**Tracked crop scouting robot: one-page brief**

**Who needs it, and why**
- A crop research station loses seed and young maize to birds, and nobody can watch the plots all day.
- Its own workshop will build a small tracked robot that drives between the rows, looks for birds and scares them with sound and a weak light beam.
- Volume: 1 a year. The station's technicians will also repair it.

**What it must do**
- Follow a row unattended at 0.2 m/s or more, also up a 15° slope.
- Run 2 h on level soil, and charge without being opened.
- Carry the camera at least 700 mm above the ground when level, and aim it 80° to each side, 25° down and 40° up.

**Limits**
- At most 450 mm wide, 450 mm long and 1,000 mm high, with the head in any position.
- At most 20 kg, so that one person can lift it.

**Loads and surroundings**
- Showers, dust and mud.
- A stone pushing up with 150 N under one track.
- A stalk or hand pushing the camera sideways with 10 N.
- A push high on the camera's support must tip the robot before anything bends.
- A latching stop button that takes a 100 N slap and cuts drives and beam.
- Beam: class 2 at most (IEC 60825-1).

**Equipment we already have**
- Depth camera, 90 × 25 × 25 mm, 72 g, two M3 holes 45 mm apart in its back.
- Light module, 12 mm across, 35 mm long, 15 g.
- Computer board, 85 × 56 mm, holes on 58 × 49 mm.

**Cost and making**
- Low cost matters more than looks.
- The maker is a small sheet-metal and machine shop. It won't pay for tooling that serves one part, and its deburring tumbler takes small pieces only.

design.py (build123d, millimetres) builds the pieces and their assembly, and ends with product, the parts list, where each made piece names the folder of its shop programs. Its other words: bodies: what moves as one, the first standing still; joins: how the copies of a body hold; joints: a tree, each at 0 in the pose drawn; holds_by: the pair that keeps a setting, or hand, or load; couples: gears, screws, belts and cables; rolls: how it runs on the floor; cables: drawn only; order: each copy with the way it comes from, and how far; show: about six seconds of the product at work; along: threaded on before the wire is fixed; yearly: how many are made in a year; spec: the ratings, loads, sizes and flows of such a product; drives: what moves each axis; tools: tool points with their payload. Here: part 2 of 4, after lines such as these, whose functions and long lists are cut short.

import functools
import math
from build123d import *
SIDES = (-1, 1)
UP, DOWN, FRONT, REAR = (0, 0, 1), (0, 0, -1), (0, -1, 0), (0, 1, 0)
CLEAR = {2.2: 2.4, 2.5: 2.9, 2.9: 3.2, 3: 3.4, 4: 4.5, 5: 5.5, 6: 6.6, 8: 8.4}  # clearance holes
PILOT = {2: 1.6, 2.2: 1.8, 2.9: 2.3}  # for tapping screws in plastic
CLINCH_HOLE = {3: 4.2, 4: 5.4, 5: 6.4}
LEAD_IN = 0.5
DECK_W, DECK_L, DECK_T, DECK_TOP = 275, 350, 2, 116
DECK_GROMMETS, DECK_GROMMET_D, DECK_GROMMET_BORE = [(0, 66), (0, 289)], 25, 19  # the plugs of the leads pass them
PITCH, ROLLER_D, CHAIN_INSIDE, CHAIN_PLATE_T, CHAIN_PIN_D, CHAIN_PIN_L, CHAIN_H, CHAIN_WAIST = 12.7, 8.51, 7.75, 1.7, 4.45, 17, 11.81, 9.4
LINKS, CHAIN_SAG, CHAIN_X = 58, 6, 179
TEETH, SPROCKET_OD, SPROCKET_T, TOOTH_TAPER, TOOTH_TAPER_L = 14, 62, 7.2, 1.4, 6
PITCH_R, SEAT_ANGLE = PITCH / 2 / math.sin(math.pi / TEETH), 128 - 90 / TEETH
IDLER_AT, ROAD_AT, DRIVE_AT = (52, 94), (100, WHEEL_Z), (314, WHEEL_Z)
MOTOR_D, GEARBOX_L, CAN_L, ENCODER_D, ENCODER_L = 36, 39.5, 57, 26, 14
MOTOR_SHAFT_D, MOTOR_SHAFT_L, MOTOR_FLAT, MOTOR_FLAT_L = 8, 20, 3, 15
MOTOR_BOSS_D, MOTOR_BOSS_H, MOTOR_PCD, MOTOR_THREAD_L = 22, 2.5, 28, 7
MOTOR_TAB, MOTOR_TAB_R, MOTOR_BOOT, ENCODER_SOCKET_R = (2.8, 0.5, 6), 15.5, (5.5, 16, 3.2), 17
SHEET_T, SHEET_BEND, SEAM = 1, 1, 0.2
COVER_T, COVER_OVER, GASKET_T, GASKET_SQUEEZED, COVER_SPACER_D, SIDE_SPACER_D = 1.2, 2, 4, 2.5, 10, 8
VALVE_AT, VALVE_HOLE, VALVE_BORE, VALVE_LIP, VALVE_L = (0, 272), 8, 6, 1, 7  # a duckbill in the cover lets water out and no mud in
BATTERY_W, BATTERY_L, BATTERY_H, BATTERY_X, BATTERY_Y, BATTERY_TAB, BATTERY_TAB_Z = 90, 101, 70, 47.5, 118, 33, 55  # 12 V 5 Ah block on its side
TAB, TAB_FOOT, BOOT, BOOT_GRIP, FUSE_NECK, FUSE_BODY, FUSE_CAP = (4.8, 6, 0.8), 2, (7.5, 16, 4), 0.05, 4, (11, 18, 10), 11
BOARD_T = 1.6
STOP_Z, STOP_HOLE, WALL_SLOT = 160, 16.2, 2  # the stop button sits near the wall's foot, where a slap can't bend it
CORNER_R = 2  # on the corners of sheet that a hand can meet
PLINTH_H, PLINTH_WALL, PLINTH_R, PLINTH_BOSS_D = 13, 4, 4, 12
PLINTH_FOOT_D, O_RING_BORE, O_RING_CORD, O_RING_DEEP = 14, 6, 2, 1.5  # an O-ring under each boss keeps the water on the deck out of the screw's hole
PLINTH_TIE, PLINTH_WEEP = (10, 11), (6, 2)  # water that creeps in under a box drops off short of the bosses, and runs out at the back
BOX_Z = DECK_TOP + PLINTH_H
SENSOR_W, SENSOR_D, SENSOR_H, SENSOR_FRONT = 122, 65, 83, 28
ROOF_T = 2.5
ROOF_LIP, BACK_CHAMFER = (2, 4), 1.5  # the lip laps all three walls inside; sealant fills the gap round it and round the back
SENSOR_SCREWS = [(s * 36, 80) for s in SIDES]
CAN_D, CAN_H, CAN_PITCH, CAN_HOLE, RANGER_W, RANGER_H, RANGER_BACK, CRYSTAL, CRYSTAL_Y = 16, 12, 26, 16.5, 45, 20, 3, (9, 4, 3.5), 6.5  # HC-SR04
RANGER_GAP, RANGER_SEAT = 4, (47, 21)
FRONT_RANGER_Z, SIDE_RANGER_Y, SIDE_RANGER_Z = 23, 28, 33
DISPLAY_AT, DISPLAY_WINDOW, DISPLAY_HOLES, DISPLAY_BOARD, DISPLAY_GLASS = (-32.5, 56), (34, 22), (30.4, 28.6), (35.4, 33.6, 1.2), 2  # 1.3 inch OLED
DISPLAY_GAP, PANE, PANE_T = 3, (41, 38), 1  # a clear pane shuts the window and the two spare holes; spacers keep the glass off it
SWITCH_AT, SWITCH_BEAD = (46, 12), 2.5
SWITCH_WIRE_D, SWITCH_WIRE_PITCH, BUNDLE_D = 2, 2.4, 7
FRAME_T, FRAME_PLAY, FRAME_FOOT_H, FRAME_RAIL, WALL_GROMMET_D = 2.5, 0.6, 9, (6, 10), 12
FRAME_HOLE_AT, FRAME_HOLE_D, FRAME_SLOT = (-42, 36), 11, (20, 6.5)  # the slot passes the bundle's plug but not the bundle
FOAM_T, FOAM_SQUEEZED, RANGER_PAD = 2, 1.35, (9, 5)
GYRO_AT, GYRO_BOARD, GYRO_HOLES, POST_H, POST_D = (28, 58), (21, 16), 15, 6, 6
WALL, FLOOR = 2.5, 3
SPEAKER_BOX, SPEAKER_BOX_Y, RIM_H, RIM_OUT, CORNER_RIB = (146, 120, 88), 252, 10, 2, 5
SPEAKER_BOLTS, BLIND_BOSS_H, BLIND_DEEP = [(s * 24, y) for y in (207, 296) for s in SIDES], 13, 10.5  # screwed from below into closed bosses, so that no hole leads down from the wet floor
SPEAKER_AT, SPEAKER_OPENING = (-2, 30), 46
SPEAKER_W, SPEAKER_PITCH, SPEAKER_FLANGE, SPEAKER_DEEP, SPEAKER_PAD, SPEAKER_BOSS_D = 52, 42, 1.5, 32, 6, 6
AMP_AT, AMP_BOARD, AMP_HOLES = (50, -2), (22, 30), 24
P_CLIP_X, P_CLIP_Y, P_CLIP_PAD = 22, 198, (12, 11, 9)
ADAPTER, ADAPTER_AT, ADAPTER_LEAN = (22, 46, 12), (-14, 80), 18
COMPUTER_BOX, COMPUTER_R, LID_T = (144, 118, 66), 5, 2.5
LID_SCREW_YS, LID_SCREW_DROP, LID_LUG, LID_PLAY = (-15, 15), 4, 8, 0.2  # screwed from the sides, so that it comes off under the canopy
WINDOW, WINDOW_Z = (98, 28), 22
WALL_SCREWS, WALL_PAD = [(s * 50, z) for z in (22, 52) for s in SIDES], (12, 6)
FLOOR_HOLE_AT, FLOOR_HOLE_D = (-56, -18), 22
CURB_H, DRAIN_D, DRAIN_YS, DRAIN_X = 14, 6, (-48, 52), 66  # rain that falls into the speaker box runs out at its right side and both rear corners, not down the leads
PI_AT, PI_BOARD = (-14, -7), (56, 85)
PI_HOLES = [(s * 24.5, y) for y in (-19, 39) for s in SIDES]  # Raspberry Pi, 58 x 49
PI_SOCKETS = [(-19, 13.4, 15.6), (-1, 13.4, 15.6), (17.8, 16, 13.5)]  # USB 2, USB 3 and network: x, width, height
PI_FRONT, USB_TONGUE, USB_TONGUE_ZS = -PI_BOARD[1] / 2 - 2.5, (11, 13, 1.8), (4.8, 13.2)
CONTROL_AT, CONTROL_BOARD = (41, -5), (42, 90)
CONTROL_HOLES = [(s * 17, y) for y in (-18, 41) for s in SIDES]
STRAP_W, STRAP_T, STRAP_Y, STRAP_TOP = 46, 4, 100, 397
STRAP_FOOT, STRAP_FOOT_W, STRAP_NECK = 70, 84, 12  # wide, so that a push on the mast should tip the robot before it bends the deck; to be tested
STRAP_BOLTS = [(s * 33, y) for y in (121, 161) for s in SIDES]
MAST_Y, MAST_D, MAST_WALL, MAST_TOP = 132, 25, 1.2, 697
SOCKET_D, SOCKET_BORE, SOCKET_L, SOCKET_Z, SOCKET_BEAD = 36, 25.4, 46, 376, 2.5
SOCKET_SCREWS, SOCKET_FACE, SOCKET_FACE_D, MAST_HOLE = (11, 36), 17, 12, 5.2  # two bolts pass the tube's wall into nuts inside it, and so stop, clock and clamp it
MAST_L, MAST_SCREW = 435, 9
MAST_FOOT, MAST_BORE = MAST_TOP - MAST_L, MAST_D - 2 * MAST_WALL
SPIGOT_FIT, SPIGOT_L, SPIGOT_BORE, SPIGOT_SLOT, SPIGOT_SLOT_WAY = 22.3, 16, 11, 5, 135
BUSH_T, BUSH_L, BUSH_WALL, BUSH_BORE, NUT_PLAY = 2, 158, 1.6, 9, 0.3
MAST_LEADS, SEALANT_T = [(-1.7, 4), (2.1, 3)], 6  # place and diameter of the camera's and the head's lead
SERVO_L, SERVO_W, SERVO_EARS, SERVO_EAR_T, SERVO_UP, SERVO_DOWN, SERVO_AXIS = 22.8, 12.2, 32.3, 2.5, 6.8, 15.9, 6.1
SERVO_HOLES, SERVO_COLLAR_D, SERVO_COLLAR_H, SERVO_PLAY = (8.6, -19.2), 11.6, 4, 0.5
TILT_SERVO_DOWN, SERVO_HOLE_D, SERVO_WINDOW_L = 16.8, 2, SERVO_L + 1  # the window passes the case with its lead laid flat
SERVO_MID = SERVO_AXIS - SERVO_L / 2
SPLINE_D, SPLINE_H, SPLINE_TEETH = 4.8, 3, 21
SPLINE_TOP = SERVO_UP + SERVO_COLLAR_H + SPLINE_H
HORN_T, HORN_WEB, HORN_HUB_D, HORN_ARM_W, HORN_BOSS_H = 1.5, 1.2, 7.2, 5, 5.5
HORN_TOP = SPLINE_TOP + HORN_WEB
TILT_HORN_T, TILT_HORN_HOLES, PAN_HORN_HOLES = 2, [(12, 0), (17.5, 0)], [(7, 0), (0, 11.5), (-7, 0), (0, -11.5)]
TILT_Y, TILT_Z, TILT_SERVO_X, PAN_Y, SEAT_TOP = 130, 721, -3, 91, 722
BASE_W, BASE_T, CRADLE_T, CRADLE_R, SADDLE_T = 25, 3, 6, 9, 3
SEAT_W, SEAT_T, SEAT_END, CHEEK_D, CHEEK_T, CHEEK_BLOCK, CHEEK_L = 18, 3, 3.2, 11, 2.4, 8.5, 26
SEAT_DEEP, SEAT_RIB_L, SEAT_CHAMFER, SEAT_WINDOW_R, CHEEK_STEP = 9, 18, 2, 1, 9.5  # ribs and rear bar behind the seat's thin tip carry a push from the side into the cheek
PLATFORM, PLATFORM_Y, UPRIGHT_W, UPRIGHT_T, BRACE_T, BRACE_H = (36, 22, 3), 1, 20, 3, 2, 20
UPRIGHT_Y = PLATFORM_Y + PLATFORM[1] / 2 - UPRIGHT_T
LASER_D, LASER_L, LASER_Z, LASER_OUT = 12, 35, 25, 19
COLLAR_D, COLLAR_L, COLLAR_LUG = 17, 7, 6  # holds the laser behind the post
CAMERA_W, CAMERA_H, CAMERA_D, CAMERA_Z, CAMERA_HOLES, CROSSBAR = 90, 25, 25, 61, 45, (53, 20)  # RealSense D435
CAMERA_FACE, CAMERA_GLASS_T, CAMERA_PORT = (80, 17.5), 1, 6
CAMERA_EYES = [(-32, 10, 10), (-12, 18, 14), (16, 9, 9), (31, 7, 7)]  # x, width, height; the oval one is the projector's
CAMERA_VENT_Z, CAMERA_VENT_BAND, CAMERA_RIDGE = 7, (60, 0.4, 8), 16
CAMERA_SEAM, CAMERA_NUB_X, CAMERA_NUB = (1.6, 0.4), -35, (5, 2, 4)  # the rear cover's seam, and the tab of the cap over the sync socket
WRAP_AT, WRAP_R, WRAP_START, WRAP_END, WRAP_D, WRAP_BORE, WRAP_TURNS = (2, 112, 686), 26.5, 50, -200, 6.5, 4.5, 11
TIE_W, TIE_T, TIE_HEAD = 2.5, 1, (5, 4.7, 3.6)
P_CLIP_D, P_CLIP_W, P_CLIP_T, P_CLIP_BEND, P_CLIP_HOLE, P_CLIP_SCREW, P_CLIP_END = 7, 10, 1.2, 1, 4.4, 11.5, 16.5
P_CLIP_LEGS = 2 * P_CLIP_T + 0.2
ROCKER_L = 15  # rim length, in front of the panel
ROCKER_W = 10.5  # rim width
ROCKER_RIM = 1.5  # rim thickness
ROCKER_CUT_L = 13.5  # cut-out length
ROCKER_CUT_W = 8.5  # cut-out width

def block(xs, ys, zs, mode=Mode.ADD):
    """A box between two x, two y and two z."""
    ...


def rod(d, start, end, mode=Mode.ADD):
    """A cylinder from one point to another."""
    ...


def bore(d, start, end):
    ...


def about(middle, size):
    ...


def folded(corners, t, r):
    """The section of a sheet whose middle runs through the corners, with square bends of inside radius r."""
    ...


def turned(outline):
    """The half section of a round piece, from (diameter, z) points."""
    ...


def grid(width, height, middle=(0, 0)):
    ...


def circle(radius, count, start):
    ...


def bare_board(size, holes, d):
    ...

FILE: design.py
# ---------------------------------------------------------------- boxes on the deck


def plinth(size, bolts):
    with BuildPart() as frame:
        with BuildSketch():
            RectangleRounded(*size, PLINTH_R)
            RectangleRounded(size[0] - 2 * PLINTH_WALL, size[1] - 2 * PLINTH_WALL, 1, mode=Mode.SUBTRACT)
            with Locations(*bolts):
                Circle(PLINTH_FOOT_D / 2)
        extrude(amount=PLINTH_H)
        for x, y in bolts:  # each boss is tied to the nearer end
            block(about(x, PLINTH_TIE[0]), (y, math.copysign(size[1] / 2 - 1, y)), (0, PLINTH_TIE[1]))
        for p in bolts:
            bore(CLEAR[4], (*p, 0), (*p, PLINTH_H))
            bore(O_RING_BORE + 2 * O_RING_CORD, (*p, 0), (*p, O_RING_DEEP))
        for s in SIDES:
            block(about(s * (size[0] / 2 - PLINTH_WALL - PLINTH_WEEP[0]), PLINTH_WEEP[0]), (size[1] / 2 - PLINTH_WALL, size[1] / 2), (0, PLINTH_WEEP[1]), Mode.SUBTRACT)
    return frame.part


SENSOR_PLINTH_Y = SENSOR_FRONT + SENSOR_D / 2


def make_sensor_plinth():
    return plinth((SENSOR_W, SENSOR_D), [(x, y - SENSOR_PLINTH_Y) for x, y in SENSOR_SCREWS])


def make_speaker_plinth():
    return plinth(SPEAKER_BOX[:2], [(x, y - SPEAKER_BOX_Y) for x, y in SPEAKER_BOLTS])


def make_sensor_box():
    t, edge, x, high = SHEET_T, SHEET_T + SHEET_BEND, SENSOR_W / 2, SENSOR_H - ROOF_T
    with BuildPart() as box:
        extrude(Plane.YZ * folded([(SENSOR_D, t / 2), (t / 2, t / 2), (t / 2, high)], t, SHEET_BEND), amount=x, both=True)
        for s in SIDES:
            block((s * (x - edge), s * x), (0, edge), (0, high), Mode.SUBTRACT)  # corner reliefs
        extrude(Plane.XY.offset(edge) * folded([(t / 2 - x, SENSOR_D), (t / 2 - x, t / 2), (x - t / 2, t / 2), (x - t / 2, SENSOR_D)], t, SHEET_BEND), amount=high - edge, dir=UP)
        for s in SIDES:
            block((s * (x - t), s * x), (edge, SENSOR_D), (t + SEAM, high))
        with BuildSketch(Plane.XZ):
            with Locations(*[(s * CAN_PITCH / 2, FRONT_RANGER_Z) for s in SIDES]):
                Circle(CAN_HOLE / 2)
            with Locations(DISPLAY_AT):
                Rectangle(*DISPLAY_WINDOW)
            with Locations(*grid(*DISPLAY_HOLES, DISPLAY_AT)):
                Circle(CLEAR[2.5] / 2)
            with Locations(SWITCH_AT):
                Rectangle(ROCKER_CUT_W, ROCKER_CUT_L)
        extrude(amount=-t, mode=Mode.SUBTRACT)
        for e in SIDES:
            bore(CAN_HOLE, *[(s * x, SIDE_RANGER_Y + e * CAN_PITCH / 2, SIDE_RANGER_Z) for s in SIDES])
        for d, (px, py) in [*[(CLEAR[4], p) for p in SENSOR_SCREWS], (WALL_GROMMET_D, DECK_GROMMETS[0])]:
            bore(d, (px, py - SENSOR_FRONT, 0), (px, py - SENSOR_FRONT, t))
    return box.part


def bundle_way():
    with BuildSketch() as way:
        with Locations(FRAME_HOLE_AT):
            Circle(FRAME_HOLE_D / 2)
            Rectangle(*FRAME_SLOT, align=(Align.MIN, Align.CENTER))
    return way.sketch


def make_sensor_frame():
    """The back and the roof of the sensor box. Its rails press on foam behind the three rangers and hold them on their seats."""
    inner, held = SENSOR_D - FRAME_T, SHEET_T + RANGER_GAP + RANGER_BACK + FOAM_SQUEEZED
    (thick, high), (lip_t, lip_h), gap, eaves = FRAME_RAIL, ROOF_LIP, SHEET_T + FRAME_PLAY, SENSOR_H - ROOF_T
    half = SENSOR_W / 2 - gap
    with BuildPart() as frame:
        block(about(0, SENSOR_W), (0, SENSOR_D), (eaves, SENSOR_H))
        fillet(frame.edges().filter_by(Axis.Z).group_by(Axis.Y)[0], SHEET_T + SHEET_BEND)
        fillet(frame.edges().group_by(Axis.Z)[-1].sort_by(Axis.Y)[:-1], 1)
        with BuildSketch(Plane.XZ.offset(-inner)):
            with Locations((0, SHEET_T)):
                Rectangle(2 * half, eaves - SHEET_T, align=(Align.CENTER, Align.MIN))
            add(bundle_way(), mode=Mode.SUBTRACT)
        extrude(amount=-FRAME_T)
        chamfer(frame.edges().filter_by(Axis.X).group_by(Axis.Z)[0].sort_by(Axis.Y)[-1], BACK_CHAMFER)
        for s in SIDES:
            block((s * half, s * (half - lip_t)), (gap, inner), (eaves - lip_h, eaves))
        with BuildSketch(Plane.YZ):  # the front lip slopes back to the roof, so that it prints without support
            Polygon((gap, eaves), (gap, eaves - lip_h), (gap + lip_t, eaves - lip_h), (gap + lip_t + lip_h, eaves), align=None)
        extrude(amount=half, both=True)
        for s in SIDES:
            back = SENSOR_W / 2 - held
            block((s * back, s * (back - thick)), (SIDE_RANGER_Y - RANGER_W / 2, inner), about(SIDE_RANGER_Z, high))
            chamfer(frame.edges().filter_by(Axis.Z).sort_by_distance((s * back, SIDE_RANGER_Y - RANGER_W / 2, SIDE_RANGER_Z))[0], 3)
            block(about(s * CAN_PITCH / 2, thick), (held, inner), about(FRONT_RANGER_Z, high))
        for x, y in SENSOR_SCREWS:
            y -= SENSOR_FRONT
            block(about(x, PLINTH_BOSS_D), (y - PLINTH_BOSS_D / 2, inner), (SHEET_T, SHEET_T + FRAME_FOOT_H))
            bore(5, (x, y, SHEET_T), (x, y, SHEET_T + FRAME_FOOT_H))  # for an M4 insert
        for s in SIDES:
            x, z = GYRO_AT[0] + s * GYRO_HOLES / 2, GYRO_AT[1]
            rod(POST_D, (x, inner, z), (x, inner - POST_H, z))
            bore(PILOT[2.2], (x, inner, z), (x, inner - POST_H, z))
    return frame.part


def make_roof_sealant():
    """One seam: between the roof's lip and the walls, down both sides of the back, and along its foot."""
    half, eaves, lip_h = SENSOR_W / 2 - SHEET_T, SENSOR_H - ROOF_T, ROOF_LIP[1]
    with BuildPart() as seam:
        block((-half, half), (SHEET_T, SENSOR_D), (eaves - lip_h, eaves))
        fillet(seam.edges().filter_by(Axis.Z).group_by(Axis.Y)[0], SHEET_BEND)
        block((-half, half), (SENSOR_D - FRAME_T, SENSOR_D), (SHEET_T, eaves))
        block((FRAME_PLAY - half, half - FRAME_PLAY), (SHEET_T + FRAME_PLAY, SENSOR_D), (SHEET_T, eaves), Mode.SUBTRACT)
        with BuildSketch(Plane.YZ):
            Polygon((SENSOR_D - BACK_CHAMFER, SHEET_T), (SENSOR_D, SHEET_T), (SENSOR_D, SHEET_T + BACK_CHAMFER), align=None)
        extrude(amount=half, both=True)
    return seam.part


def make_bundle_sealant():
    """Fills the hole and the slot in the back, round the bundle."""
    with BuildPart() as sealant:
        with BuildSketch(Plane.XZ.offset(-SENSOR_D)):
            add(bundle_way())
            with Locations(FRAME_HOLE_AT):
                Circle(BUNDLE_D / 2, mode=Mode.SUBTRACT)
        extrude(amount=FRAME_T)
    return sealant.part


def make_switch_sealant():
    """A bead round the rocker switch's rim."""
    with BuildPart() as bead:
        with BuildSketch():
            RectangleRounded(ROCKER_L + 2 * SWITCH_BEAD, ROCKER_W + 2 * SWITCH_BEAD, SWITCH_BEAD + 1)
        extrude(amount=ROCKER_RIM)
        fillet(bead.edges().group_by(Axis.Z)[-1], ROCKER_RIM - 0.1)
        with BuildSketch():
            RectangleRounded(ROCKER_L, ROCKER_W, 1)
        extrude(amount=ROCKER_RIM, mode=Mode.SUBTRACT)
    return bead.part


DISPLAY_FIXINGS = grid(*DISPLAY_HOLES)[1:3]


def make_display_pane():
    with BuildPart() as pane:
        with BuildSketch():
            RectangleRounded(*PANE, 2)
            with Locations(*DISPLAY_FIXINGS):
                Circle(CLEAR[2.5] / 2, mode=Mode.SUBTRACT)
        extrude(amount=PANE_T)
    return pane.part


def make_ranger_seat():
    """Lies between a ranger's board and the wall, and bears the board all round its two cans."""
    with BuildPart() as seat:
        with BuildSketch():
            RectangleRounded(*RANGER_SEAT, 2)
            with GridLocations(CAN_PITCH, 0, 2, 1):
                Circle(CAN_HOLE / 2, mode=Mode.SUBTRACT)
            with Locations((0, CRYSTAL_Y - CRYSTAL[1] / 2 - 0.5)):
                Rectangle(CRYSTAL[0] + 1, RANGER_H, align=(Align.CENTER, Align.MIN), mode=Mode.SUBTRACT)
        extrude(amount=RANGER_GAP)
    return seat.part


def make_ranger_pad():
    with BuildPart() as pad:
        with BuildSketch():
            Rectangle(*RANGER_PAD)
        extrude(amount=FOAM_T)
    return pad.part


def make_speaker_box():
    w, l, h = SPEAKER_BOX
    wall, (sy, sz) = WALL - w / 2, SPEAKER_AT
    seat, screw = wall + SPEAKER_PAD + FOAM_SQUEEZED, (P_CLIP_X - P_CLIP_SCREW, P_CLIP_Y - SPEAKER_BOX_Y)
    with BuildPart() as box:
        with BuildSketch():
            RectangleRounded(w, l, 1.5)
            with Locations(*[(s * (w - CORNER_RIB - 3) / 2, -l / 2) for s in SIDES]):
                Rectangle(CORNER_RIB, RIM_OUT)
        extrude(amount=h)
        with BuildSketch(Plane.XY.offset(h - RIM_H)):
            Rectangle(w + 2 * RIM_OUT, l + RIM_OUT)
        extrude(amount=RIM_H)
        block(about(0, w - 2 * WALL), about(0, l - 2 * WALL), (FLOOR, h), Mode.SUBTRACT)
        block((wall, wall + SPEAKER_PAD), about(sy, SPEAKER_W + 2), (FLOOR, sz + SPEAKER_W / 2 + 1))
        bore(SPEAKER_OPENING, (-w / 2, sy, sz), (wall + SPEAKER_PAD, sy, sz))
        for y, z in grid(SPEAKER_PITCH, SPEAKER_PITCH, SPEAKER_AT):
            rod(SPEAKER_BOSS_D, (wall, y, z), (seat, y, z))  # the speaker seats on these, so its gasket can't be crushed
            bore(PILOT[2.9], (1 - w / 2, y, z), (seat, y, z))
            bore(7, (-wall, y, z), (w / 2, y, z))  # vents, which let the driver in
        for x, y in SPEAKER_BOLTS:
            y -= SPEAKER_BOX_Y
            rod(PLINTH_BOSS_D, (x, y, 0), (x, y, BLIND_BOSS_H))
            bore(5, (x, y, 0), (x, y, BLIND_DEEP))  # for an M4 insert
        curb = [(0, DECK_GROMMETS[1][1] - SPEAKER_BOX_Y, z) for z in (0, FLOOR + CURB_H)]
        rod(FLOOR_HOLE_D + 2 * WALL, *curb)
        bore(FLOOR_HOLE_D, *curb)
        for y in DRAIN_YS:
            block((-wall, w / 2), about(y, DRAIN_D), (FLOOR, FLOOR + DRAIN_D / 2), Mode.SUBTRACT)
        for s in SIDES:
            block(about(s * DRAIN_X, DRAIN_D), (l / 2 - WALL, l / 2), (FLOOR, FLOOR + DRAIN_D / 2), Mode.SUBTRACT)
        bore(FLOOR_HOLE_D, *[(0, y, STOP_Z - BOX_Z) for y in (l / 2 - WALL, l / 2)])  # for the stop button's terminals
        block(about(screw[0], P_CLIP_PAD[0]), (1 - l / 2, 1 + P_CLIP_PAD[1] - l / 2), (h - P_CLIP_PAD[2], h))
        bore(5, (*screw, h), (*screw, h - P_CLIP_PAD[2]))  # for an M4 insert
        for s in SIDES:
            x, y = AMP_AT[0], AMP_AT[1] + s * AMP_HOLES / 2
            rod(POST_D, (x, y, FLOOR), (x, y, FLOOR + POST_H))
            bore(PILOT[2.2], (x, y, FLOOR), (x, y, FLOOR + POST_H))
    return box.part


def make_speaker_gasket():
    with BuildPart() as gasket:
        with BuildSketch():
            RectangleRounded(SPEAKER_W, SPEAKER_W, 5)
            Circle(SPEAKER_OPENING / 2, mode=Mode.SUBTRACT)
            with GridLocations(SPEAKER_PITCH, SPEAKER_PITCH, 2, 2):
                Circle(SPEAKER_BOSS_D / 2 + 0.3, mode=Mode.SUBTRACT)
        extrude(amount=FOAM_T)
    return gasket.part


BOARD_POSTS = [(at[0] + x, at[1] + y) for at, holes in ((PI_AT, PI_HOLES), (CONTROL_AT, CONTROL_HOLES)) for x, y in holes]


def make_computer_box():
    w, l, h = COMPUTER_BOX
    pad_w, pad_t = WALL_PAD
    with BuildPart() as box:
        with BuildSketch():
            RectangleRounded(w, l, COMPUTER_R)
        extrude(amount=h)
        with BuildSketch(Plane.XY.offset(FLOOR)):
            RectangleRounded(w - 2 * WALL, l - 2 * WALL, COMPUTER_R - WALL)
            with Locations(*[(x, l / 2 - WALL) for x, z in WALL_SCREWS[:2]]):
                Rectangle(pad_w, 2 * pad_t, mode=Mode.SUBTRACT)
        extrude(amount=h, mode=Mode.SUBTRACT)
        with BuildSketch(Plane.XZ.offset(l / 2)):
            with Locations((0, WINDOW_Z)):
                RectangleRounded(*WINDOW, 3)
        extrude(amount=-WALL, mode=Mode.SUBTRACT)
        for y in LID_SCREW_YS:
            bore(CLEAR[2.9], *[(s * w / 2, y, h - LID_SCREW_DROP) for s in SIDES])
        for x, z in WALL_SCREWS:
            bore(5, (x, l / 2, z), (x, l / 2 - WALL - pad_t, z))  # for an M4 insert
        bore(FLOOR_HOLE_D, (*FLOOR_HOLE_AT, 0), (*FLOOR_HOLE_AT, FLOOR))
        for x, y in BOARD_POSTS:
            rod(POST_D, (x, y, FLOOR), (x, y, FLOOR + POST_H))
            bore(PILOT[2.2], (x, y, FLOOR), (x, y, FLOOR + POST_H))
    return box.part


def make_computer_lid():
    half = COMPUTER_BOX[0] / 2 - WALL - LID_PLAY
    with BuildPart() as lid:
        with BuildSketch():
            RectangleRounded(*COMPUTER_BOX[:2], COMPUTER_R)
            with Locations(PI_AT), GridLocations(8, 0, 7, 1):
                SlotOverall(50, 3, rotation=90, mode=Mode.SUBTRACT)  # vents
        extrude(amount=LID_T)
        for y in LID_SCREW_YS:
            for s in SIDES:
                block((s * half, s * (half - LID_LUG)), about(y, LID_LUG), (-2 * LID_SCREW_DROP, 0))
            bore(PILOT[2.9], *[(s * half, y, -LID_SCREW_DROP) for s in SIDES])
    return lid.part


# ---------------------------------------------------------------- mast and head


def make_mast_strap():
    mid, high, reach = STRAP_T / 2, STRAP_TOP - DECK_TOP, MAST_Y - STRAP_Y
    with BuildPart() as strap:
        extrude(Plane.YZ * folded([(STRAP_FOOT, mid), (mid, mid), (mid, high - mid), (reach, high - mid)], STRAP_T, STRAP_T), amount=STRAP_W / 2, both=True)
        fillet(strap.edges().filter_by(Axis.Z).group_by(Axis.Z)[-1], CORNER_R)
        with BuildSketch():
            with Locations((0, STRAP_NECK)):
                RectangleRounded(STRAP_FOOT_W, STRAP_FOOT - STRAP_NECK, STRAP_T, align=(Align.CENTER, Align.MIN))
        extrude(amount=STRAP_T)
        bore(SOCKET_D, (0, reach, high - STRAP_T), (0, reach, high))
        with Locations(*[(x, y - STRAP_Y, STRAP_T) for x, y in STRAP_BOLTS]):
            Hole(CLEAR[5] / 2, STRAP_T)
    return strap.part


def make_mast_socket():
    """Its bead stands on the strap, where the weld runs."""
    bead, c = STRAP_TOP - SOCKET_Z, LEAD_IN
    with BuildPart() as socket:
        revolve(turned([(SOCKET_BORE + 2 * c, 0), (SOCKET_D - 2 * c, 0), (SOCKET_D, c), (SOCKET_D, bead), (SOCKET_D + 2 * SOCKET_BEAD, bead), (SOCKET_D + 2 * SOCKET_BEAD, bead + c),
                        (SOCKET_D, bead + c + SOCKET_BEAD), (SOCKET_D, SOCKET_L - c), (SOCKET_D - 2 * c, SOCKET_L), (SOCKET_BORE + 2 * c, SOCKET_L), (SOCKET_BORE, SOCKET_L - c),
                        (SOCKET_BORE, c)]))
        for z in SOCKET_SCREWS:
            bore(MAST_HOLE, (0, 0, z), (0, SOCKET_D / 2, z))
            bore(SOCKET_FACE_D, (0, SOCKET_FACE, z), (0, SOCKET_D / 2, z))
    return socket.part


MAST_HOLES = [(CLEAR[2.5], -MAST_SCREW), *[(MAST_HOLE, SOCKET_Z + z - MAST_TOP) for z in SOCKET_SCREWS]]


def make_mast_tube():
    with BuildPart() as tube:
        with BuildSketch():
            Circle(MAST_D / 2)
            Circle(MAST_BORE / 2, mode=Mode.SUBTRACT)
        extrude(amount=-MAST_L)
        for d, z in MAST_HOLES:
            bore(d, (0, 0, z), (0, MAST_D / 2, z))
    return tube.part


def cable_way(d, low, high, slot_angle):
    """The bore of a spigot in the mast, and a slot through which the leads are laid in, since their plugs don't pass the bore."""
    with BuildPart() as way:
        revolve(turned([(0, low), (d + 2, low), (d, low + 1), (d, high - 1), (d + 2, high), (0, high)]))
        with BuildSketch(Plane.XY.offset(low)):
            Rectangle(MAST_D, SPIGOT_SLOT, rotation=slot_angle, align=(Align.MIN, Align.CENTER))
        extrude(amount=high - low)
    return way.part


def mast_nut_face():
    """How far from the axis a nut's face lies when it bears on the inside of the tube."""
    return math.sqrt(MAST_BORE ** 2 - HEX[5][0] ** 2) / 2


def make_mast_bush():
    """Keeps the leads off the steel, and holds the two nuts inside the tube."""
    across, _, high, _ = HEX[5]
    thick, wide = SOCKET_Z - MAST_FOOT, SPIGOT_FIT - 2 * BUSH_WALL
    with BuildPart() as bush:
        rod(MAST_D, (0, 0, 0), (0, 0, -BUSH_T))
        rod(SPIGOT_FIT, (0, 0, 0), (0, 0, BUSH_L))
        chamfer(bush.edges().group_by(Axis.Z)[-1], 1)
        add(cable_way(BUSH_BORE, -BUSH_T, BUSH_L, -90), mode=Mode.SUBTRACT)
        revolve(turned([(0, -BUSH_T), (wide + BUSH_T, -BUSH_T), (wide, -BUSH_T / 2), (wide, thick - wide / 2), (0, thick)]), mode=Mode.SUBTRACT)
        with BuildSketch(Plane.XZ.offset(high - mast_nut_face())):
            with Locations(*[(0, thick + z) for z in SOCKET_SCREWS]):
                RegularPolygon((across + NUT_PLAY) / 2, 6, major_radius=False, rotation=30)
        extrude(amount=-MAST_D / 2, mode=Mode.SUBTRACT)
        for z in SOCKET_SCREWS:
            bore(CLEAR[5], (0, 0, thick + z), (0, MAST_D / 2, thick + z))
    return bush.part


def make_head_base():
    y, z, half = TILT_Y - MAST_Y - SERVO_MID, TILT_Z - MAST_TOP, BASE_W / 2
    with BuildPart() as base:
        block((-half, half), (-half, half), (0, BASE_T))
        rod(SPIGOT_FIT, (0, 0, 0), (0, 0, -SPIGOT_L))
        chamfer(base.edges().group_by(Axis.Z)[0], 1)
        with BuildSketch(Plane.YZ.offset(TILT_SERVO_X)):  # the cradle of the tilt servo
            with Locations((y, z)):
                RectangleRounded(SERVO_EARS + 2, 2 * CRADLE_R, 4)
            Polygon((-half, BASE_T), (half, BASE_T), (y + SERVO_EARS / 2 + 1, z - 4), (-half, z - 4), align=None)
            with Locations((y, z)):
                Rectangle(SERVO_WINDOW_L, SERVO_W + SERVO_PLAY, mode=Mode.SUBTRACT)
            with Locations(*[(TILT_Y - MAST_Y - along, z) for along in SERVO_HOLES]):
                Circle(PILOT[2] / 2, mode=Mode.SUBTRACT)
            with Locations((0, BASE_T)):
                Circle(SPIGOT_BORE / 2 + 2, mode=Mode.SUBTRACT)  # arch for the cables
        extrude(amount=CRADLE_T)
        block((half - SADDLE_T, half), (-half, half), (BASE_T, z - (SERVO_W + SERVO_PLAY) / 2))
        add(cable_way(SPIGOT_BORE, -SPIGOT_L, BASE_T, SPIGOT_SLOT_WAY), mode=Mode.SUBTRACT)
        bore(PILOT[2.2], (0, 0, -MAST_SCREW), (0, MAST_D / 2, -MAST_SCREW))
    return base.part


def make_tilt_arm():
    outer, pan, top = TILT_SERVO_X - HORN_TOP + HORN_T, PAN_Y - TILT_Y, SEAT_TOP - TILT_Z
    front, rear, low = pan - SERVO_HOLES[0] - SEAT_END, pan - SERVO_HOLES[1] + SEAT_END - 0.5, top - SEAT_DEEP
    rib, half = pan - SERVO_HOLES[0], SEAT_W / 2
    with BuildPart() as arm:
        with BuildSketch(Plane.XY.offset(top)):  # the seat of the pan servo
            Polygon((-half, front), (half, front), (half, rear), (outer, rear), (outer, -CHEEK_L), (-half, -CHEEK_L + outer + half), align=None)
        extrude(amount=-SEAT_DEEP)
        with BuildSketch(Plane.YZ):  # its ribs run out toward the tip, and the rear bar clears the cradle when the head looks down
            Polygon((front, top), (front, top - SEAT_T), (rib, top - SEAT_T), (rib + SEAT_RIB_L, low), (rear - SEAT_CHAMFER, low), (rear, low + SEAT_CHAMFER), (rear, top), align=None)
        extrude(amount=outer, both=True, mode=Mode.INTERSECT)
        with BuildSketch(Plane.YZ.offset(outer)):  # the cheek, behind the horn
            with Locations((-CHEEK_L / 2 + CHEEK_D / 4, 0)):
                SlotOverall(CHEEK_L + CHEEK_D / 2, CHEEK_D)
            Polygon((-CHEEK_L, 0), (-CHEEK_L, low), (rear - SEAT_CHAMFER, low), (-CHEEK_STEP, -CHEEK_D / 2), (-CHEEK_STEP, 0), align=None)
        extrude(amount=CHEEK_BLOCK)
        block((outer + CHEEK_T, 0), (-CHEEK_STEP, CHEEK_D), about(0, CHEEK_D), Mode.SUBTRACT)
        rod(HORN_ARM_W, (0, pan - SERVO_HOLES[0], top), (0, pan - SERVO_HOLES[0], top - CRADLE_T))
        for along in SERVO_HOLES:
            bore(PILOT[2], (0, pan - along, top), (0, pan - along, low))
        with BuildSketch(Plane.XY.offset(top)):
            with Locations((0, pan - SERVO_MID)):
                RectangleRounded(SERVO_W + SERVO_PLAY, SERVO_WINDOW_L, SEAT_WINDOW_R)
        extrude(amount=-SEAT_DEEP, mode=Mode.SUBTRACT)
        for d, y in [(HORN_HUB_D + 0.3, 0), *[(PILOT[2.2], -x) for x, _ in TILT_HORN_HOLES]]:
            bore(d, (outer, y, 0), (outer + CHEEK_BLOCK, y, 0))
    return arm.part

def make_camera_bracket():
    w, l, t = PLATFORM
    back = UPRIGHT_Y + UPRIGHT_T
    with BuildPart() as bracket:
        with BuildSketch():
            with Locations((0, PLATFORM_Y)):
                RectangleRounded(w, l, 1)
            Circle(2.5, mode=Mode.SUBTRACT)  # for the horn's screw
        extrude(amount=t)
        with BuildSketch(Plane.XZ.offset(-back)):
            Rectangle(UPRIGHT_W, CAMERA_Z, align=(Align.CENTER, Align.MIN))
            with Locations((0, CAMERA_Z - 3)):
                RectangleRounded(*CROSSBAR, 2)
            with Locations(*[(s * CAMERA_HOLES / 2, CAMERA_Z) for s in SIDES]):
                Circle(CLEAR[3] / 2, mode=Mode.SUBTRACT)
        extrude(amount=UPRIGHT_T)
        with BuildSketch(*[Plane.YZ.offset(x) for x in (-UPRIGHT_W / 2, UPRIGHT_W / 2 - BRACE_T)]):
            Polygon((PLATFORM_Y - l / 2 + 2, t), (UPRIGHT_Y, t), (UPRIGHT_Y, t + BRACE_H), align=None)
        extrude(amount=BRACE_T)
        for x, y in PAN_HORN_HOLES:
            rod(HORN_ARM_W, (y, -x, t), (y, -x, HORN_BOSS_H))
            bore(PILOT[2.2], (y, -x, 0), (y, -x, HORN_BOSS_H))
        screw, lug = back + COLLAR_L / 2, LASER_Z + LASER_D / 2 + COLLAR_LUG
        rod(COLLAR_D, (0, back, LASER_Z), (0, back + COLLAR_L, LASER_Z))
        block(about(0, COLLAR_LUG), about(screw, COLLAR_L), (LASER_Z, lug))
        bore(PILOT[2.2], (0, screw, LASER_Z), (0, screw, lug))
        bore(LASER_D + 0.3, (0, UPRIGHT_Y, LASER_Z), (0, back + COLLAR_L, LASER_Z))
    return bracket.part


# ---------------------------------------------------------------- standard parts

HEX = {2.5: (5, 0, 2, 0), 4: (7, 2.8, 3.2, 5), 5: (8, 3.5, 4.7, 6.2), 6: (10, 4, 5.2, 7), 8: (13, 5.3, 6.8, 9.2)}  # across flats; height of head, nut, lock nut
HEADS = {("cap", 3): (5.5, 3, 2.5), ("cap", 4): (7, 4, 3), ("button", 3): (5.7, 1.65, 2), ("button", 4): (7.6, 2.2, 2.5), ("button", 5): (9.5, 2.75, 3), ("pan", 2): (4, 1.6, 0),
         ("pan", 2.5): (5, 2.1, 0), ("slotted", 2.5): (5, 1.5, 0), ("tapping", 2): (3.8, 1.66, 0), ("tapping", 2.2): (4.2, 1.8, 0), ("tapping", 2.9): (5.5, 2.4, 0)}  # diameter, height, key


def hexagon(across, high):
    with BuildPart() as body:
        with BuildSketch():
            RegularPolygon(across / 2, 6, major_radius=False)
        extrude(amount=high)
        c = across / 16
        revolve(turned([(0, 0), (across, 0), (1.16 * across, c), (1.16 * across, high - c), (across, high), (0, high)]), mode=Mode.INTERSECT)
    return body.part


def make_hex_bolt(d, length):
    with BuildPart() as bolt:
        add(hexagon(*HEX[d][:2]))
        revolve(turned([(0, -length), (0.76 * d, -length), (d, 0.12 * d - length), (d, 0), (0, 0)]))
    return bolt.part


def make_nut(d, locking=False):
    across, _, high, locked = HEX[d]
    with BuildPart() as nut:
        add(hexagon(across, high))
        if locking:
            revolve(turned([(0, high), (0.94 * across, high), (0.8 * across, locked), (0, locked)]))
        Hole(d / 2)
    return nut.part


def make_screw(kind, d, length):
    across, high, key = HEADS[kind, d]
    tip = [(0.2 * d, -length), (d, 0.8 * d - length)] if kind == "tapping" else [(0.76 * d, -length), (d, 0.12 * d - length)]
    crown = {"cap": [(1, 0.9), (0.9, 1)], "button": [(1, 0.15), (0.9, 0.4), (0.7, 0.75), (0.45, 1)]}.get(kind, [(1, 0.5), (0.88, 0.8), (0.62, 1)])
    with BuildPart() as screw:
        revolve(turned([(0, -length), *tip, (d, 0), (across, 0), *[(f * across, g * high) for f, g in crown], (0, high)]))
        with BuildSketch(Plane.XY.offset(high)):
            if key:
                RegularPolygon(key / 2, 6, major_radius=False)
            elif kind == "slotted":
                Rectangle(across, 0.13 * across, rotation=-55)
            else:
                Rectangle(0.55 * across, 0.13 * across)
                Rectangle(0.13 * across, 0.55 * across)
        extrude(amount=-0.55 * high, mode=Mode.SUBTRACT)
    return screw.part


def make_set_screw(d, length):
    with BuildPart() as screw:
        revolve(turned([(0, -length), (0.76 * d, -length), (d, 0.12 * d - length), (d, 0), (0, 0)]))
        with BuildSketch():
            RegularPolygon(d / 4, 6, major_radius=False)
        extrude(amount=-0.4 * d, mode=Mode.SUBTRACT)
    return screw.part


def make_round(outline):
    with BuildPart() as piece:
        revolve(turned(outline))
    return piece.part


def make_ring(inside, outside, low, high):
    return make_round([(inside, low), (outside, low), (outside, high), (inside, high)])


def make_o_ring():
    with BuildPart() as ring:
        Torus((O_RING_BORE + O_RING_CORD) / 2, O_RING_CORD / 2)
    return ring.part


def make_spring_washer():
    with BuildPart() as washer:
        add(make_ring(5.6, 9.2, 0, 1.2))
        with Locations(Location((4.6, 0, 0.6), (30, 0, 0))):  # the slanting split
            Box(4.6, 0.3, 4.8, mode=Mode.SUBTRACT)
    return washer.part


def make_tie(bundle):
    """Drawn round a bundle that runs along y, with its tail cut flush."""
    r = bundle / 2
    with BuildPart() as tie:
        with Locations((-r - TIE_T / 2, 0, -r - TIE_HEAD[2] / 2)):
            Box(*TIE_HEAD)
        fillet(tie.edges().filter_by(Axis.Z), 1)
        with BuildSketch(Plane.XZ):
            for size, mode in [(r + TIE_T, Mode.ADD), (r, Mode.SUBTRACT)]:
                Circle(size, mode=mode)
                Rectangle(size, size, align=(Align.MAX, Align.MAX), mode=mode)
        extrude(amount=TIE_W / 2, both=True)
    return tie.part


def make_p_clip():
    loop, bend, upper = (P_CLIP_D + P_CLIP_T) / 2, P_CLIP_BEND + P_CLIP_T / 2, P_CLIP_LEGS - P_CLIP_T / 2
    middle = loop + P_CLIP_T / 2
    fall = math.degrees(math.asin((middle - upper - bend) / (loop + bend)))
    knee = (loop + bend) * math.cos(math.radians(fall))
    with BuildPart() as clip:
        with BuildLine(Plane.XZ) as path:
            Line((P_CLIP_END, P_CLIP_T / 2), (0, P_CLIP_T / 2))
            CenterArc((0, middle), loop, -90, -270 - fall)
            CenterArc((knee, upper + bend), bend, 180 - fall, 90 + fall)
            Line((knee, upper), (P_CLIP_END, upper))
        with BuildSketch(Plane((P_CLIP_END, 0, P_CLIP_T / 2), x_dir=REAR, z_dir=(-1, 0, 0))):
            Rectangle(P_CLIP_W, P_CLIP_T)
        sweep(path=path.line)
        bore(P_CLIP_HOLE, (P_CLIP_SCREW, 0, 0), (P_CLIP_SCREW, 0, P_CLIP_LEGS))
        fillet(clip.edges().filter_by(Axis.Z).group_by(Axis.X)[-1], 0.4 * P_CLIP_W)
    return clip.part


def make_clinch_nut(d, body):
    return make_round([(d, -0.9), (CLINCH_HOLE[d], -0.9), (CLINCH_HOLE[d], 0), (body, 0), (body, 2), (d, 2)])


def make_grommet(hole, inside, panel, lip):
    out = hole + 2.5 * lip
    return make_round([(inside, lip), (inside, -panel - lip), (out, -panel - lip), (out, -panel), (hole, -panel), (hole, 0), (out, 0), (out, lip)])


def make_drain_valve():
    """A grommet whose lower end closes to a pair of lips."""
    neck = -COVER_T - VALVE_LIP
    with BuildPart() as valve:
        for d, slit, mode in [(VALVE_HOLE, 1.2, Mode.ADD), (VALVE_BORE, 0.1, Mode.SUBTRACT)]:
            with BuildSketch(Plane.XY.offset(neck)):
                Circle(d / 2)
            with BuildSketch(Plane.XY.offset(-VALVE_L)):
                Ellipse(d / 2, slit / 2)
            loft(mode=mode)
        add(make_grommet(VALVE_HOLE, VALVE_BORE, COVER_T, VALVE_LIP))
    return valve.part


def make_blind_grommet():
    """Its skin is pierced by the switch's two wires, and grips them."""
    with BuildPart() as grommet:
        add(make_grommet(WALL_GROMMET_D, 8, SHEET_T, 1.5))
        rod(WALL_GROMMET_D, (0, 0, 0), (0, 0, -SHEET_T))
        with GridLocations(SWITCH_WIRE_PITCH, 0, 2, 1):
            Hole(SWITCH_WIRE_D / 2)
    return grommet.part


def make_bearing_outer_ring(race, d, w):
    inside, c = race + 0.4, 0.3
    return make_round([(inside, 0), (d - 2 * c, 0), (d, c), (d, w - c), (d - 2 * c, w), (inside, w)])


# ---------------------------------------------------------------- bought units


@functools.cache
def chain_pins():
    """The pins in (y, z), from the back of the drive sprocket over the idler and under the road wheel; and where a tooth gap of each wheel points."""
    wheels = [Vector(p) for p in (DRIVE_AT, IDLER_AT, ROAD_AT, DRIVE_AT)]
    runs = [b - a for a, b in zip(wheels, wheels[1:])]
    leaves = [(math.degrees(math.atan2(r.Y, r.X)) - 90) % 360 for r in runs] + [360]
    stretch = (LINKS - TEETH) / sum(r.length for r in runs)  # pitches in a millimetre of run
    pins, gaps, ahead, angle = [], [], 0, 0
    for k, (wheel, leave) in enumerate(zip(wheels, leaves)):
        gaps.append(angle + ahead * 360 / TEETH)
        wrap = (leave - angle) * TEETH / 360
        while ahead < wrap and len(pins) < LINKS:
            pins.append(wheel + Vector(PITCH_R, 0).rotate(Axis.Z, angle + ahead * 360 / TEETH))
            ahead += 1
        ahead, angle = ahead - wrap, leave
        while k < len(runs) and ahead < runs[k].length * stretch:
            f = ahead / stretch / runs[k].length
            sag = CHAIN_SAG * math.sin(math.pi * f) ** 2 if k == 0 else 0
            pins.append(wheel + runs[k] * f + Vector(PITCH_R - sag, 0).rotate(Axis.Z, leave))
            ahead += 1
        ahead -= runs[k].length * stretch if k < len(runs) else 0
    return pins, dict(zip((DRIVE_AT, IDLER_AT, ROAD_AT), gaps))


def make_chain():
    pins = chain_pins()[0]
    links = [Location((p + q) / 2, (0, 0, math.degrees(math.atan2(q.Y - p.Y, q.X - p.X)))) for p, q in zip(pins, pins[1:] + pins[:1])]
    with BuildSketch() as plate:
        SlotCenterToCenter(PITCH, CHAIN_H)
        with Locations(*[(0, s * (CHAIN_WAIST + PITCH) / 2) for s in SIDES]):
            Circle(PITCH / 2, mode=Mode.SUBTRACT)
    with BuildPart() as chain:
        for row, places in enumerate((links[::2], links[1::2])):
            middle = CHAIN_INSIDE / 2 + CHAIN_PLATE_T / 2 + row * (CHAIN_PLATE_T + 0.1)
            with BuildSketch(*[Plane.XY.offset(s * middle) for s in SIDES]):
                with Locations(*places):
                    add(plate.sketch)
            extrude(amount=CHAIN_PLATE_T / 2, both=True)
        with Locations(*pins):
            add(make_round([(0, -CHAIN_PIN_L / 2), *[(d, s * z / 2) for s in SIDES for d, z in [(CHAIN_PIN_D, CHAIN_PIN_L), (CHAIN_PIN_D, CHAIN_INSIDE), (ROLLER_D, CHAIN_INSIDE)][::-s]],
                            (0, CHAIN_PIN_L / 2)]))
    return chain.part


def make_gearbox():
    with BuildPart() as box:
        rod(MOTOR_D, (0, 0, 0), (0, 0, -GEARBOX_L))
        chamfer(box.edges().filter_by(GeomType.CIRCLE), 0.4)
        rod(MOTOR_BOSS_D, (0, 0, 0), (0, 0, MOTOR_BOSS_H))
        with PolarLocations(MOTOR_PCD / 2, 4, 45):
            Cylinder(1.5, 2 * MOTOR_THREAD_L, mode=Mode.SUBTRACT)
        Cylinder(MOTOR_SHAFT_D / 2 + 0.05, 2 * MOTOR_THREAD_L + 0.2, mode=Mode.SUBTRACT)
    return box.part


def make_motor_can():
    end = -GEARBOX_L - CAN_L
    with BuildPart() as can:
        rod(MOTOR_D - 0.2, (0, 0, -GEARBOX_L), (0, 0, end))
        fillet(can.edges().group_by(Axis.Z)[0], 1)
        rod(ENCODER_D, (0, 0, end), (0, 0, end - ENCODER_L))  # the encoder under its cap
        block((ENCODER_SOCKET_R - 7, ENCODER_SOCKET_R), about(0, 10), about(end - ENCODER_L / 2, 5))  # its four-way socket
        block((ENCODER_SOCKET_R - 4, ENCODER_SOCKET_R), about(0, 8.6), about(end - ENCODER_L / 2, 3.6), Mode.SUBTRACT)
        for s in SIDES:  # push-on tabs for the motor's own two wires
            block(about(0, MOTOR_TAB[0]), about(s * MOTOR_TAB_R, MOTOR_TAB[1]), (end, end - MOTOR_TAB[2]))
    return can.part


def make_motor_shaft():
    with BuildPart() as shaft:
        rod(MOTOR_SHAFT_D - 0.03, (0, 0, -MOTOR_THREAD_L), (0, 0, MOTOR_SHAFT_L))
        chamfer(shaft.edges().group_by(Axis.Z)[-1], 0.4)
        block((MOTOR_FLAT, MOTOR_SHAFT_D), about(0, MOTOR_SHAFT_D), (MOTOR_SHAFT_L - MOTOR_FLAT_L, MOTOR_SHAFT_L), Mode.SUBTRACT)
    return shaft.part


def make_battery():
    top = -BATTERY_L / 2
    with BuildPart() as battery:
        with BuildSketch(Plane.XZ):
            RectangleRounded(BATTERY_W, BATTERY_H, 3, align=(Align.CENTER, Align.MIN))
        extrude(amount=BATTERY_L / 2, both=True)
        chamfer(battery.edges().group_by(Axis.Y)[0] + battery.edges().group_by(Axis.Y)[-1], 1)
        for s in SIDES:  # push-on tabs
            block(about(s * BATTERY_TAB, 8), (top, top - TAB_FOOT), about(BATTERY_TAB_Z, 8))
            block(about(s * BATTERY_TAB, TAB[0]), (top, top - TAB_FOOT - TAB[1]), about(BATTERY_TAB_Z, TAB[2]))
    return battery.part


def make_tab_boot(size=BOOT, tab=TAB):
    """An insulated receptacle that covers the whole of a tab; both sizes are width, length and thickness."""
    with BuildPart() as boot:
        block(about(0, size[0]), (0, -size[1]), about(0, size[2]))
        fillet(boot.edges().filter_by(Axis.Y), 1)
        block(about(0, tab[0]), (0, -tab[1] - 1), about(0, tab[2] - BOOT_GRIP), Mode.SUBTRACT)
    return boot.part


def make_motor_boot():
    wide, thick, long = MOTOR_TAB
    return make_tab_boot(MOTOR_BOOT, (wide, long, thick))


def make_battery_fuse():
    """A blade fuse's holder, moulded on right behind its receptacle; its cap faces the belly cover."""
    (w, l, h), start = FUSE_BODY, -BOOT[1] - FUSE_NECK
    with BuildPart() as holder:
        block(about(0, w), (start, start - l), about(0, h))
        block(about(0, w - 2), (start - 1, start - l + 1), (h / 2, h / 2 + FUSE_CAP))
        fillet(holder.edges().filter_by(Axis.Z), 2)
        rod(BOOT[2] - 0.5, (0, -BOOT[1], 0), (0, start, 0))
        add(make_tab_boot())
    return holder.part


def make_ranger():
    with BuildPart() as ranger:
        block(about(0, RANGER_W), about(0, RANGER_H), (-BOARD_T, 0))
        block(about(0, CRYSTAL[0]), about(CRYSTAL_Y, CRYSTAL[1]), (0, CRYSTAL[2]))
        block(about(0, 10), (RANGER_H / 2 - 3, RANGER_H / 2 + 4), (-BOARD_T - 2.5, -BOARD_T))  # four pins
        for s in SIDES:
            x = s * CAN_PITCH / 2
            rod(CAN_D, (x, 0, 0), (x, 0, CAN_H))
            bore(CAN_D - 3, (x, 0, CAN_H - 1.5), (x, 0, CAN_H))
            block(about(x, RANGER_PAD[0]), about(0, RANGER_PAD[1]), (-RANGER_BACK, -BOARD_T))  # chips
    return ranger.part


def make_ranger_mesh():
    return make_round([(0, 0), (CAN_D - 3, 0), (CAN_D - 3, 0.6), (0, 0.6)])


def make_display():
    w, h, t = DISPLAY_BOARD
    with BuildPart() as display:
        with BuildSketch(Plane.XY.offset(-DISPLAY_GAP)):
            RectangleRounded(w, h, 1)
            with Locations(*grid(*DISPLAY_HOLES)):
                Circle(CLEAR[2.5] / 2, mode=Mode.SUBTRACT)
        extrude(amount=-t)
        block(about(0, DISPLAY_WINDOW[0] + 0.6), about(0, DISPLAY_WINDOW[1] + 1), (-DISPLAY_GAP, DISPLAY_GLASS - DISPLAY_GAP))
        block(about(0, 10), about(h / 2 - 2, 2.5), (-DISPLAY_GAP - t - 8, -DISPLAY_GAP - t))  # four pins
    return display.part


def make_gyro():
    with BuildPart() as gyro:
        add(bare_board(GYRO_BOARD, [(s * GYRO_HOLES / 2, 0) for s in SIDES], CLEAR[2.2]))
        block(about(0, 4), about(0, 4), (BOARD_T, BOARD_T + 1))
        block(about(0, 18), about(-6, 2.5), (BOARD_T, BOARD_T + 8))
    return gyro.part


def make_amplifier():
    with BuildPart() as amplifier:
        add(bare_board(AMP_BOARD, [(0, s * AMP_HOLES / 2) for s in SIDES], CLEAR[2.2]))
        block(about(0, 4), about(0, 10), (BOARD_T, BOARD_T + 1.7))
        for s in SIDES:
            block(about(s * 7.5, 6), about(0, 18), (BOARD_T, BOARD_T + 7))  # sockets
    return amplifier.part


def make_sound_adapter():
    w, l, t = ADAPTER
    with BuildPart() as adapter:
        with BuildSketch():
            RectangleRounded(w, l, 4)
        extrude(amount=t)
        fillet(adapter.edges().group_by(Axis.Z)[-1], 2)
        for s in SIDES:  # sockets for its two leads
            bore(4, (s * w / 4, -l / 2, t / 2), (s * w / 4, 6 - l / 2, t / 2))
    return adapter.part


def make_speaker_frame():
    mouth, neck = SPEAKER_OPENING, 14 - SPEAKER_DEEP
    with BuildPart() as frame:
        with BuildSketch():
            RectangleRounded(SPEAKER_W, SPEAKER_W, 5)
            Circle(mouth / 2, mode=Mode.SUBTRACT)
            with GridLocations(SPEAKER_PITCH, SPEAKER_PITCH, 2, 2):
                Circle(CLEAR[3] / 2, mode=Mode.SUBTRACT)
        extrude(amount=-SPEAKER_FLANGE)
        revolve(turned([(mouth, 0), (mouth + 2, 0), (mouth + 2, -4), (28, neck), (40, neck), (40, -SPEAKER_DEEP), (0, -SPEAKER_DEEP), (0, neck), (26, neck), (mouth, -4)]))
        block(about(0, 14), (17, 23), (-9, -8))  # solder tags
    return frame.part


def make_speaker_cone():
    mouth = SPEAKER_OPENING
    face = [(0, -5), (8, -5.6), (14, -8), (mouth - 9, -2), (mouth - 5, -0.6), (mouth, -2)]
    return make_round(face + [(d, z - 0.6) for d, z in face[::-1]])


def make_computer():
    with BuildPart() as computer:
        add(bare_board(PI_BOARD, PI_HOLES, 2.7))
        block(about(-24.5, 5), about(10, 50), (BOARD_T, BOARD_T + 8.5))  # 40 pins
        block(about(-4, 15), about(13, 15), (BOARD_T, BOARD_T + 3))  # processor
        with Locations((-4, 13, BOARD_T + 6)), GridLocations(3.4, 0, 5, 1):
            Box(1.2, 15, 6)
        for y, w, h in [(31, 9, 3.2), (16.5, 7, 3), (3, 7, 3), (-11.5, 7, 6)]:  # supply, two screens, sound
            block((21, 29), about(y, w), (BOARD_T, BOARD_T + h))
    return computer.part


def make_computer_sockets():
    with BuildPart() as sockets:
        block((-25, 25), (PI_FRONT + 3, PI_FRONT + 17), (BOARD_T, BOARD_T + 0.4))
        for k, (x, w, h) in enumerate(PI_SOCKETS):
            block(about(x, w), (PI_FRONT, PI_FRONT + 18), (BOARD_T, BOARD_T + h))
            for z, high in [(3.6, 5.2), (12, 5.2)] if k < 2 else [(6.5, 9)]:
                block(about(x, 12.4), (PI_FRONT, PI_FRONT + 9), about(BOARD_T + z, high), Mode.SUBTRACT)
            for z in USB_TONGUE_ZS if k < 2 else []:
                block(about(x, USB_TONGUE[0]), (PI_FRONT, PI_FRONT + USB_TONGUE[1]), about(BOARD_T + z, USB_TONGUE[2]), Mode.SUBTRACT)
    return sockets.part


def make_usb_tongue():
    with BuildPart() as tongue:
        block(about(0, USB_TONGUE[0]), (0.5, USB_TONGUE[1]), about(0, USB_TONGUE[2]))
    return tongue.part


def make_servo_case(down):
    with BuildPart() as case:
        block(about(SERVO_MID, SERVO_L), about(0, SERVO_W), (-down, SERVO_UP))
        fillet(case.edges().filter_by(Axis.Z), 0.6)
        with BuildSketch():
            with Locations((SERVO_MID, 0)):
                RectangleRounded(SERVO_EARS, SERVO_W, 1)
            with Locations(*[(x, 0) for x in SERVO_HOLES]):
                Circle(SERVO_HOLE_D / 2, mode=Mode.SUBTRACT)
        extrude(amount=SERVO_EAR_T)
        top = SERVO_UP + SERVO_COLLAR_H
        for d, x in [(SERVO_COLLAR_D, 0), (5.6, -6.6)]:
            rod(d, (x, 0, SERVO_UP), (x, 0, top))
        bore(SPLINE_D + 0.1, (0, 0, top - 2), (0, 0, top))
        block(about(SERVO_AXIS, 3), about(0, 4), about(4 - SERVO_DOWN, 3), Mode.SUBTRACT)  # where the lead comes out
    return case.part


def spline():
    with BuildSketch() as teeth:
        Polygon(*[p for tip, root in zip(circle(SPLINE_D / 2, SPLINE_TEETH, 0), circle(SPLINE_D / 2 - 0.25, SPLINE_TEETH, 180 / SPLINE_TEETH)) for p in (tip, root)], align=None)
    return teeth.sketch


def make_servo_output():
    low = SPLINE_TOP - SPLINE_H
    with BuildPart() as output:
        rod(SPLINE_D, (0, 0, low - 1.95), (0, 0, low + 0.4))
        extrude(Plane.XY.offset(low) * spline(), amount=SPLINE_H)
        bore(2, (0, 0, SPLINE_TOP), (0, 0, SPLINE_TOP - 4))
    return output.part


def make_horn(holes, wide=HORN_ARM_W, thick=HORN_T):
    under = HORN_TOP - HORN_T
    with BuildPart() as horn:
        rod(HORN_HUB_D, (0, 0, SPLINE_TOP - SPLINE_H + 0.5), (0, 0, under + thick))
        with BuildSketch(Plane.XY.offset(under)):
            for x, y in holes:
                SlotCenterPoint((x / 2, y / 2), (x, y), wide)
            with Locations(*holes):
                Circle(CLEAR[2.2] / 2, mode=Mode.SUBTRACT)
        extrude(amount=thick)
        extrude(Plane.XY.offset(SPLINE_TOP) * spline(), amount=-SPLINE_H, mode=Mode.SUBTRACT)
        bore(4.4, (0, 0, HORN_TOP), (0, 0, HORN_TOP + thick))  # seat of the spline's screw
        Hole(1.1)
    return horn.part


def make_camera():
    """Its back lies on z = 0 and it looks along +z."""
    w, h = CAMERA_FACE
    with BuildPart() as camera:
        with BuildSketch():
            SlotOverall(CAMERA_W, CAMERA_H)
        extrude(amount=CAMERA_D / 2)
        chamfer(camera.edges().group_by(Axis.Z)[0], 1)
        for z, size in [(CAMERA_D / 2, (CAMERA_W, CAMERA_H)), (CAMERA_D, (w + 2.5, h + 2.5))]:
            with BuildSketch(Plane.XY.offset(z)):
                SlotOverall(*size)
        loft(ruled=True)
        with BuildSketch(Plane.XY.offset(CAMERA_D)):
            SlotOverall(w, h)
        extrude(amount=-CAMERA_GLASS_T - 1, mode=Mode.SUBTRACT)
        with BuildSketch(Plane.XY.offset(CAMERA_SEAM[0])):
            SlotOverall(CAMERA_W + 1, CAMERA_H + 1)
            SlotOverall(CAMERA_W - 2 * CAMERA_SEAM[1], CAMERA_H - 2 * CAMERA_SEAM[1], mode=Mode.SUBTRACT)
        extrude(amount=CAMERA_SEAM[1], mode=Mode.SUBTRACT)
        block(about(CAMERA_NUB_X, CAMERA_NUB[0]), (-CAMERA_H / 2, CAMERA_NUB[1] - CAMERA_H / 2), (0, CAMERA_NUB[2]))
        block(about(0, CAMERA_VENT_BAND[0]), about(0, CAMERA_H), (CAMERA_D / 2, CAMERA_RIDGE))  # the flat runs on into the taper, and ends in a ridge
        for e in SIDES:  # the vents lie in a sunk band
            with BuildSketch(Plane.XZ.offset(e * CAMERA_H / 2)):
                with Locations((0, CAMERA_VENT_Z)):
                    RectangleRounded(*CAMERA_VENT_BAND[::2], 1)
            extrude(amount=-e * CAMERA_VENT_BAND[1], mode=Mode.SUBTRACT)
        with Locations(*[(s * (6.5 + 2.4 * k), e * CAMERA_H / 2, CAMERA_VENT_Z) for s in SIDES for e in SIDES for k in range(10)]):
            Box(1.3, 3, 6, mode=Mode.SUBTRACT)
        bore(6.35, (0, -CAMERA_H / 2, CAMERA_VENT_Z), (0, 7 - CAMERA_H / 2, CAMERA_VENT_Z))  # 1/4-20 tripod socket
        for s in SIDES:
            bore(3, (s * CAMERA_HOLES / 2, 0, 0), (s * CAMERA_HOLES / 2, 0, 4))
        block((-CAMERA_W / 2, 7 - CAMERA_W / 2), about(0, 8.4), about(CAMERA_PORT, 2.6), Mode.SUBTRACT)  # USB-C
    return camera.part


def make_camera_face():
    with BuildPart() as face:
        with BuildSketch(Plane.XY.offset(CAMERA_D)):
            SlotOverall(*CAMERA_FACE)
        extrude(amount=-CAMERA_GLASS_T - 1)
        for x, w, h in CAMERA_EYES:
            with BuildSketch(Plane.XY.offset(CAMERA_D - CAMERA_GLASS_T)), Locations((x, 0)):
                Circle(3)
            with BuildSketch(Plane.XY.offset(CAMERA_D)), Locations((x, 0)):
                Ellipse(w / 2, h / 2)
            loft(mode=Mode.SUBTRACT)
    return face.part


def make_camera_lens():
    return make_round([(0, 0), (5.6, 0), (5.6, 0.3), (3, 0.8), (0, 0.9)])


def make_usb_plug():
    with BuildPart() as plug:
        block(about(0, 8.3), about(0, 2.5), (0, 6.5))
        with BuildSketch():
            RectangleRounded(13, 6.6, 2)
        extrude(amount=-17)
        revolve(turned([(0, -17), (6.4, -17), (5, -24), (0, -24)]))
        with Locations(*[(0, 0, -18.5 - 1.8 * k) for k in range(3)]):  # grooves between the boot's ribs
            add(make_ring(4.4, 8, -0.4, 0.4), mode=Mode.SUBTRACT)
    return plug.part


def make_spiral_wrap():
    """Bent round the origin, from +x toward +y."""
    sweep_angle, core = WRAP_START - WRAP_END, (WRAP_D + WRAP_BORE) / 2
    with BuildPart() as wrap:
        for outside, inside in [(WRAP_D, core), (core, WRAP_BORE)]:
            with BuildSketch(Plane.XZ):
                with Locations((WRAP_R, 0)):
                    Circle(outside / 2)
                    Circle(inside / 2, mode=Mode.SUBTRACT)
            revolve(revolution_arc=sweep_angle)
            if outside == WRAP_D:
                with PolarLocations(WRAP_R, WRAP_TURNS, sweep_angle / WRAP_TURNS / 2, sweep_angle):
                    Box(2 * WRAP_D, 0.6, 2 * WRAP_D, rotation=(0, 0, 25), mode=Mode.SUBTRACT)
    return wrap.part


def make_mast_sealant():
    """Fills the head base's bore and slot round the two leads, level with the tube's end."""
    with BuildPart() as sealant:
        with BuildSketch():
            Circle(SPIGOT_BORE / 2)
            Rectangle(MAST_D, SPIGOT_SLOT, rotation=SPIGOT_SLOT_WAY, align=(Align.MIN, Align.CENTER))
            Circle(MAST_BORE / 2, mode=Mode.INTERSECT)
            for x, d in MAST_LEADS:
                with Locations((x, 0)):
                    Circle(d / 2, mode=Mode.SUBTRACT)
        extrude(amount=-SEALANT_T)
    return sealant.part


def make_jack_grip():
    return make_round([(0, 0), (7, 0), (7, -20), (4.5, -29), (0, -29)])


def make_jack_pin():
    return make_round([(0, 0), (3.5, 0), (3.5, 10), (2.5, 11), (3.2, 12.5), (1.5, 14), (0, 14)])


def make_laser():
    ring = 8
    with BuildPart() as laser:
        rod(LASER_D, (0, 0, 0), (0, 0, -LASER_L))
        chamfer(laser.edges().filter_by(GeomType.CIRCLE), 0.4)
        with Locations((0, 0, -ring / 2)), PolarLocations(LASER_D / 2, 20):
            Box(0.7, 0.7, ring - 2, mode=Mode.SUBTRACT)  # knurl of the focusing ring
        revolve(turned([(LASER_D - 1, -ring), (LASER_D, -ring), (LASER_D, -ring - 0.6), (LASER_D - 1, -ring - 0.6)]), mode=Mode.SUBTRACT)
        bore(6.5, (0, 0, 0), (0, 0, -3))
    return laser.part
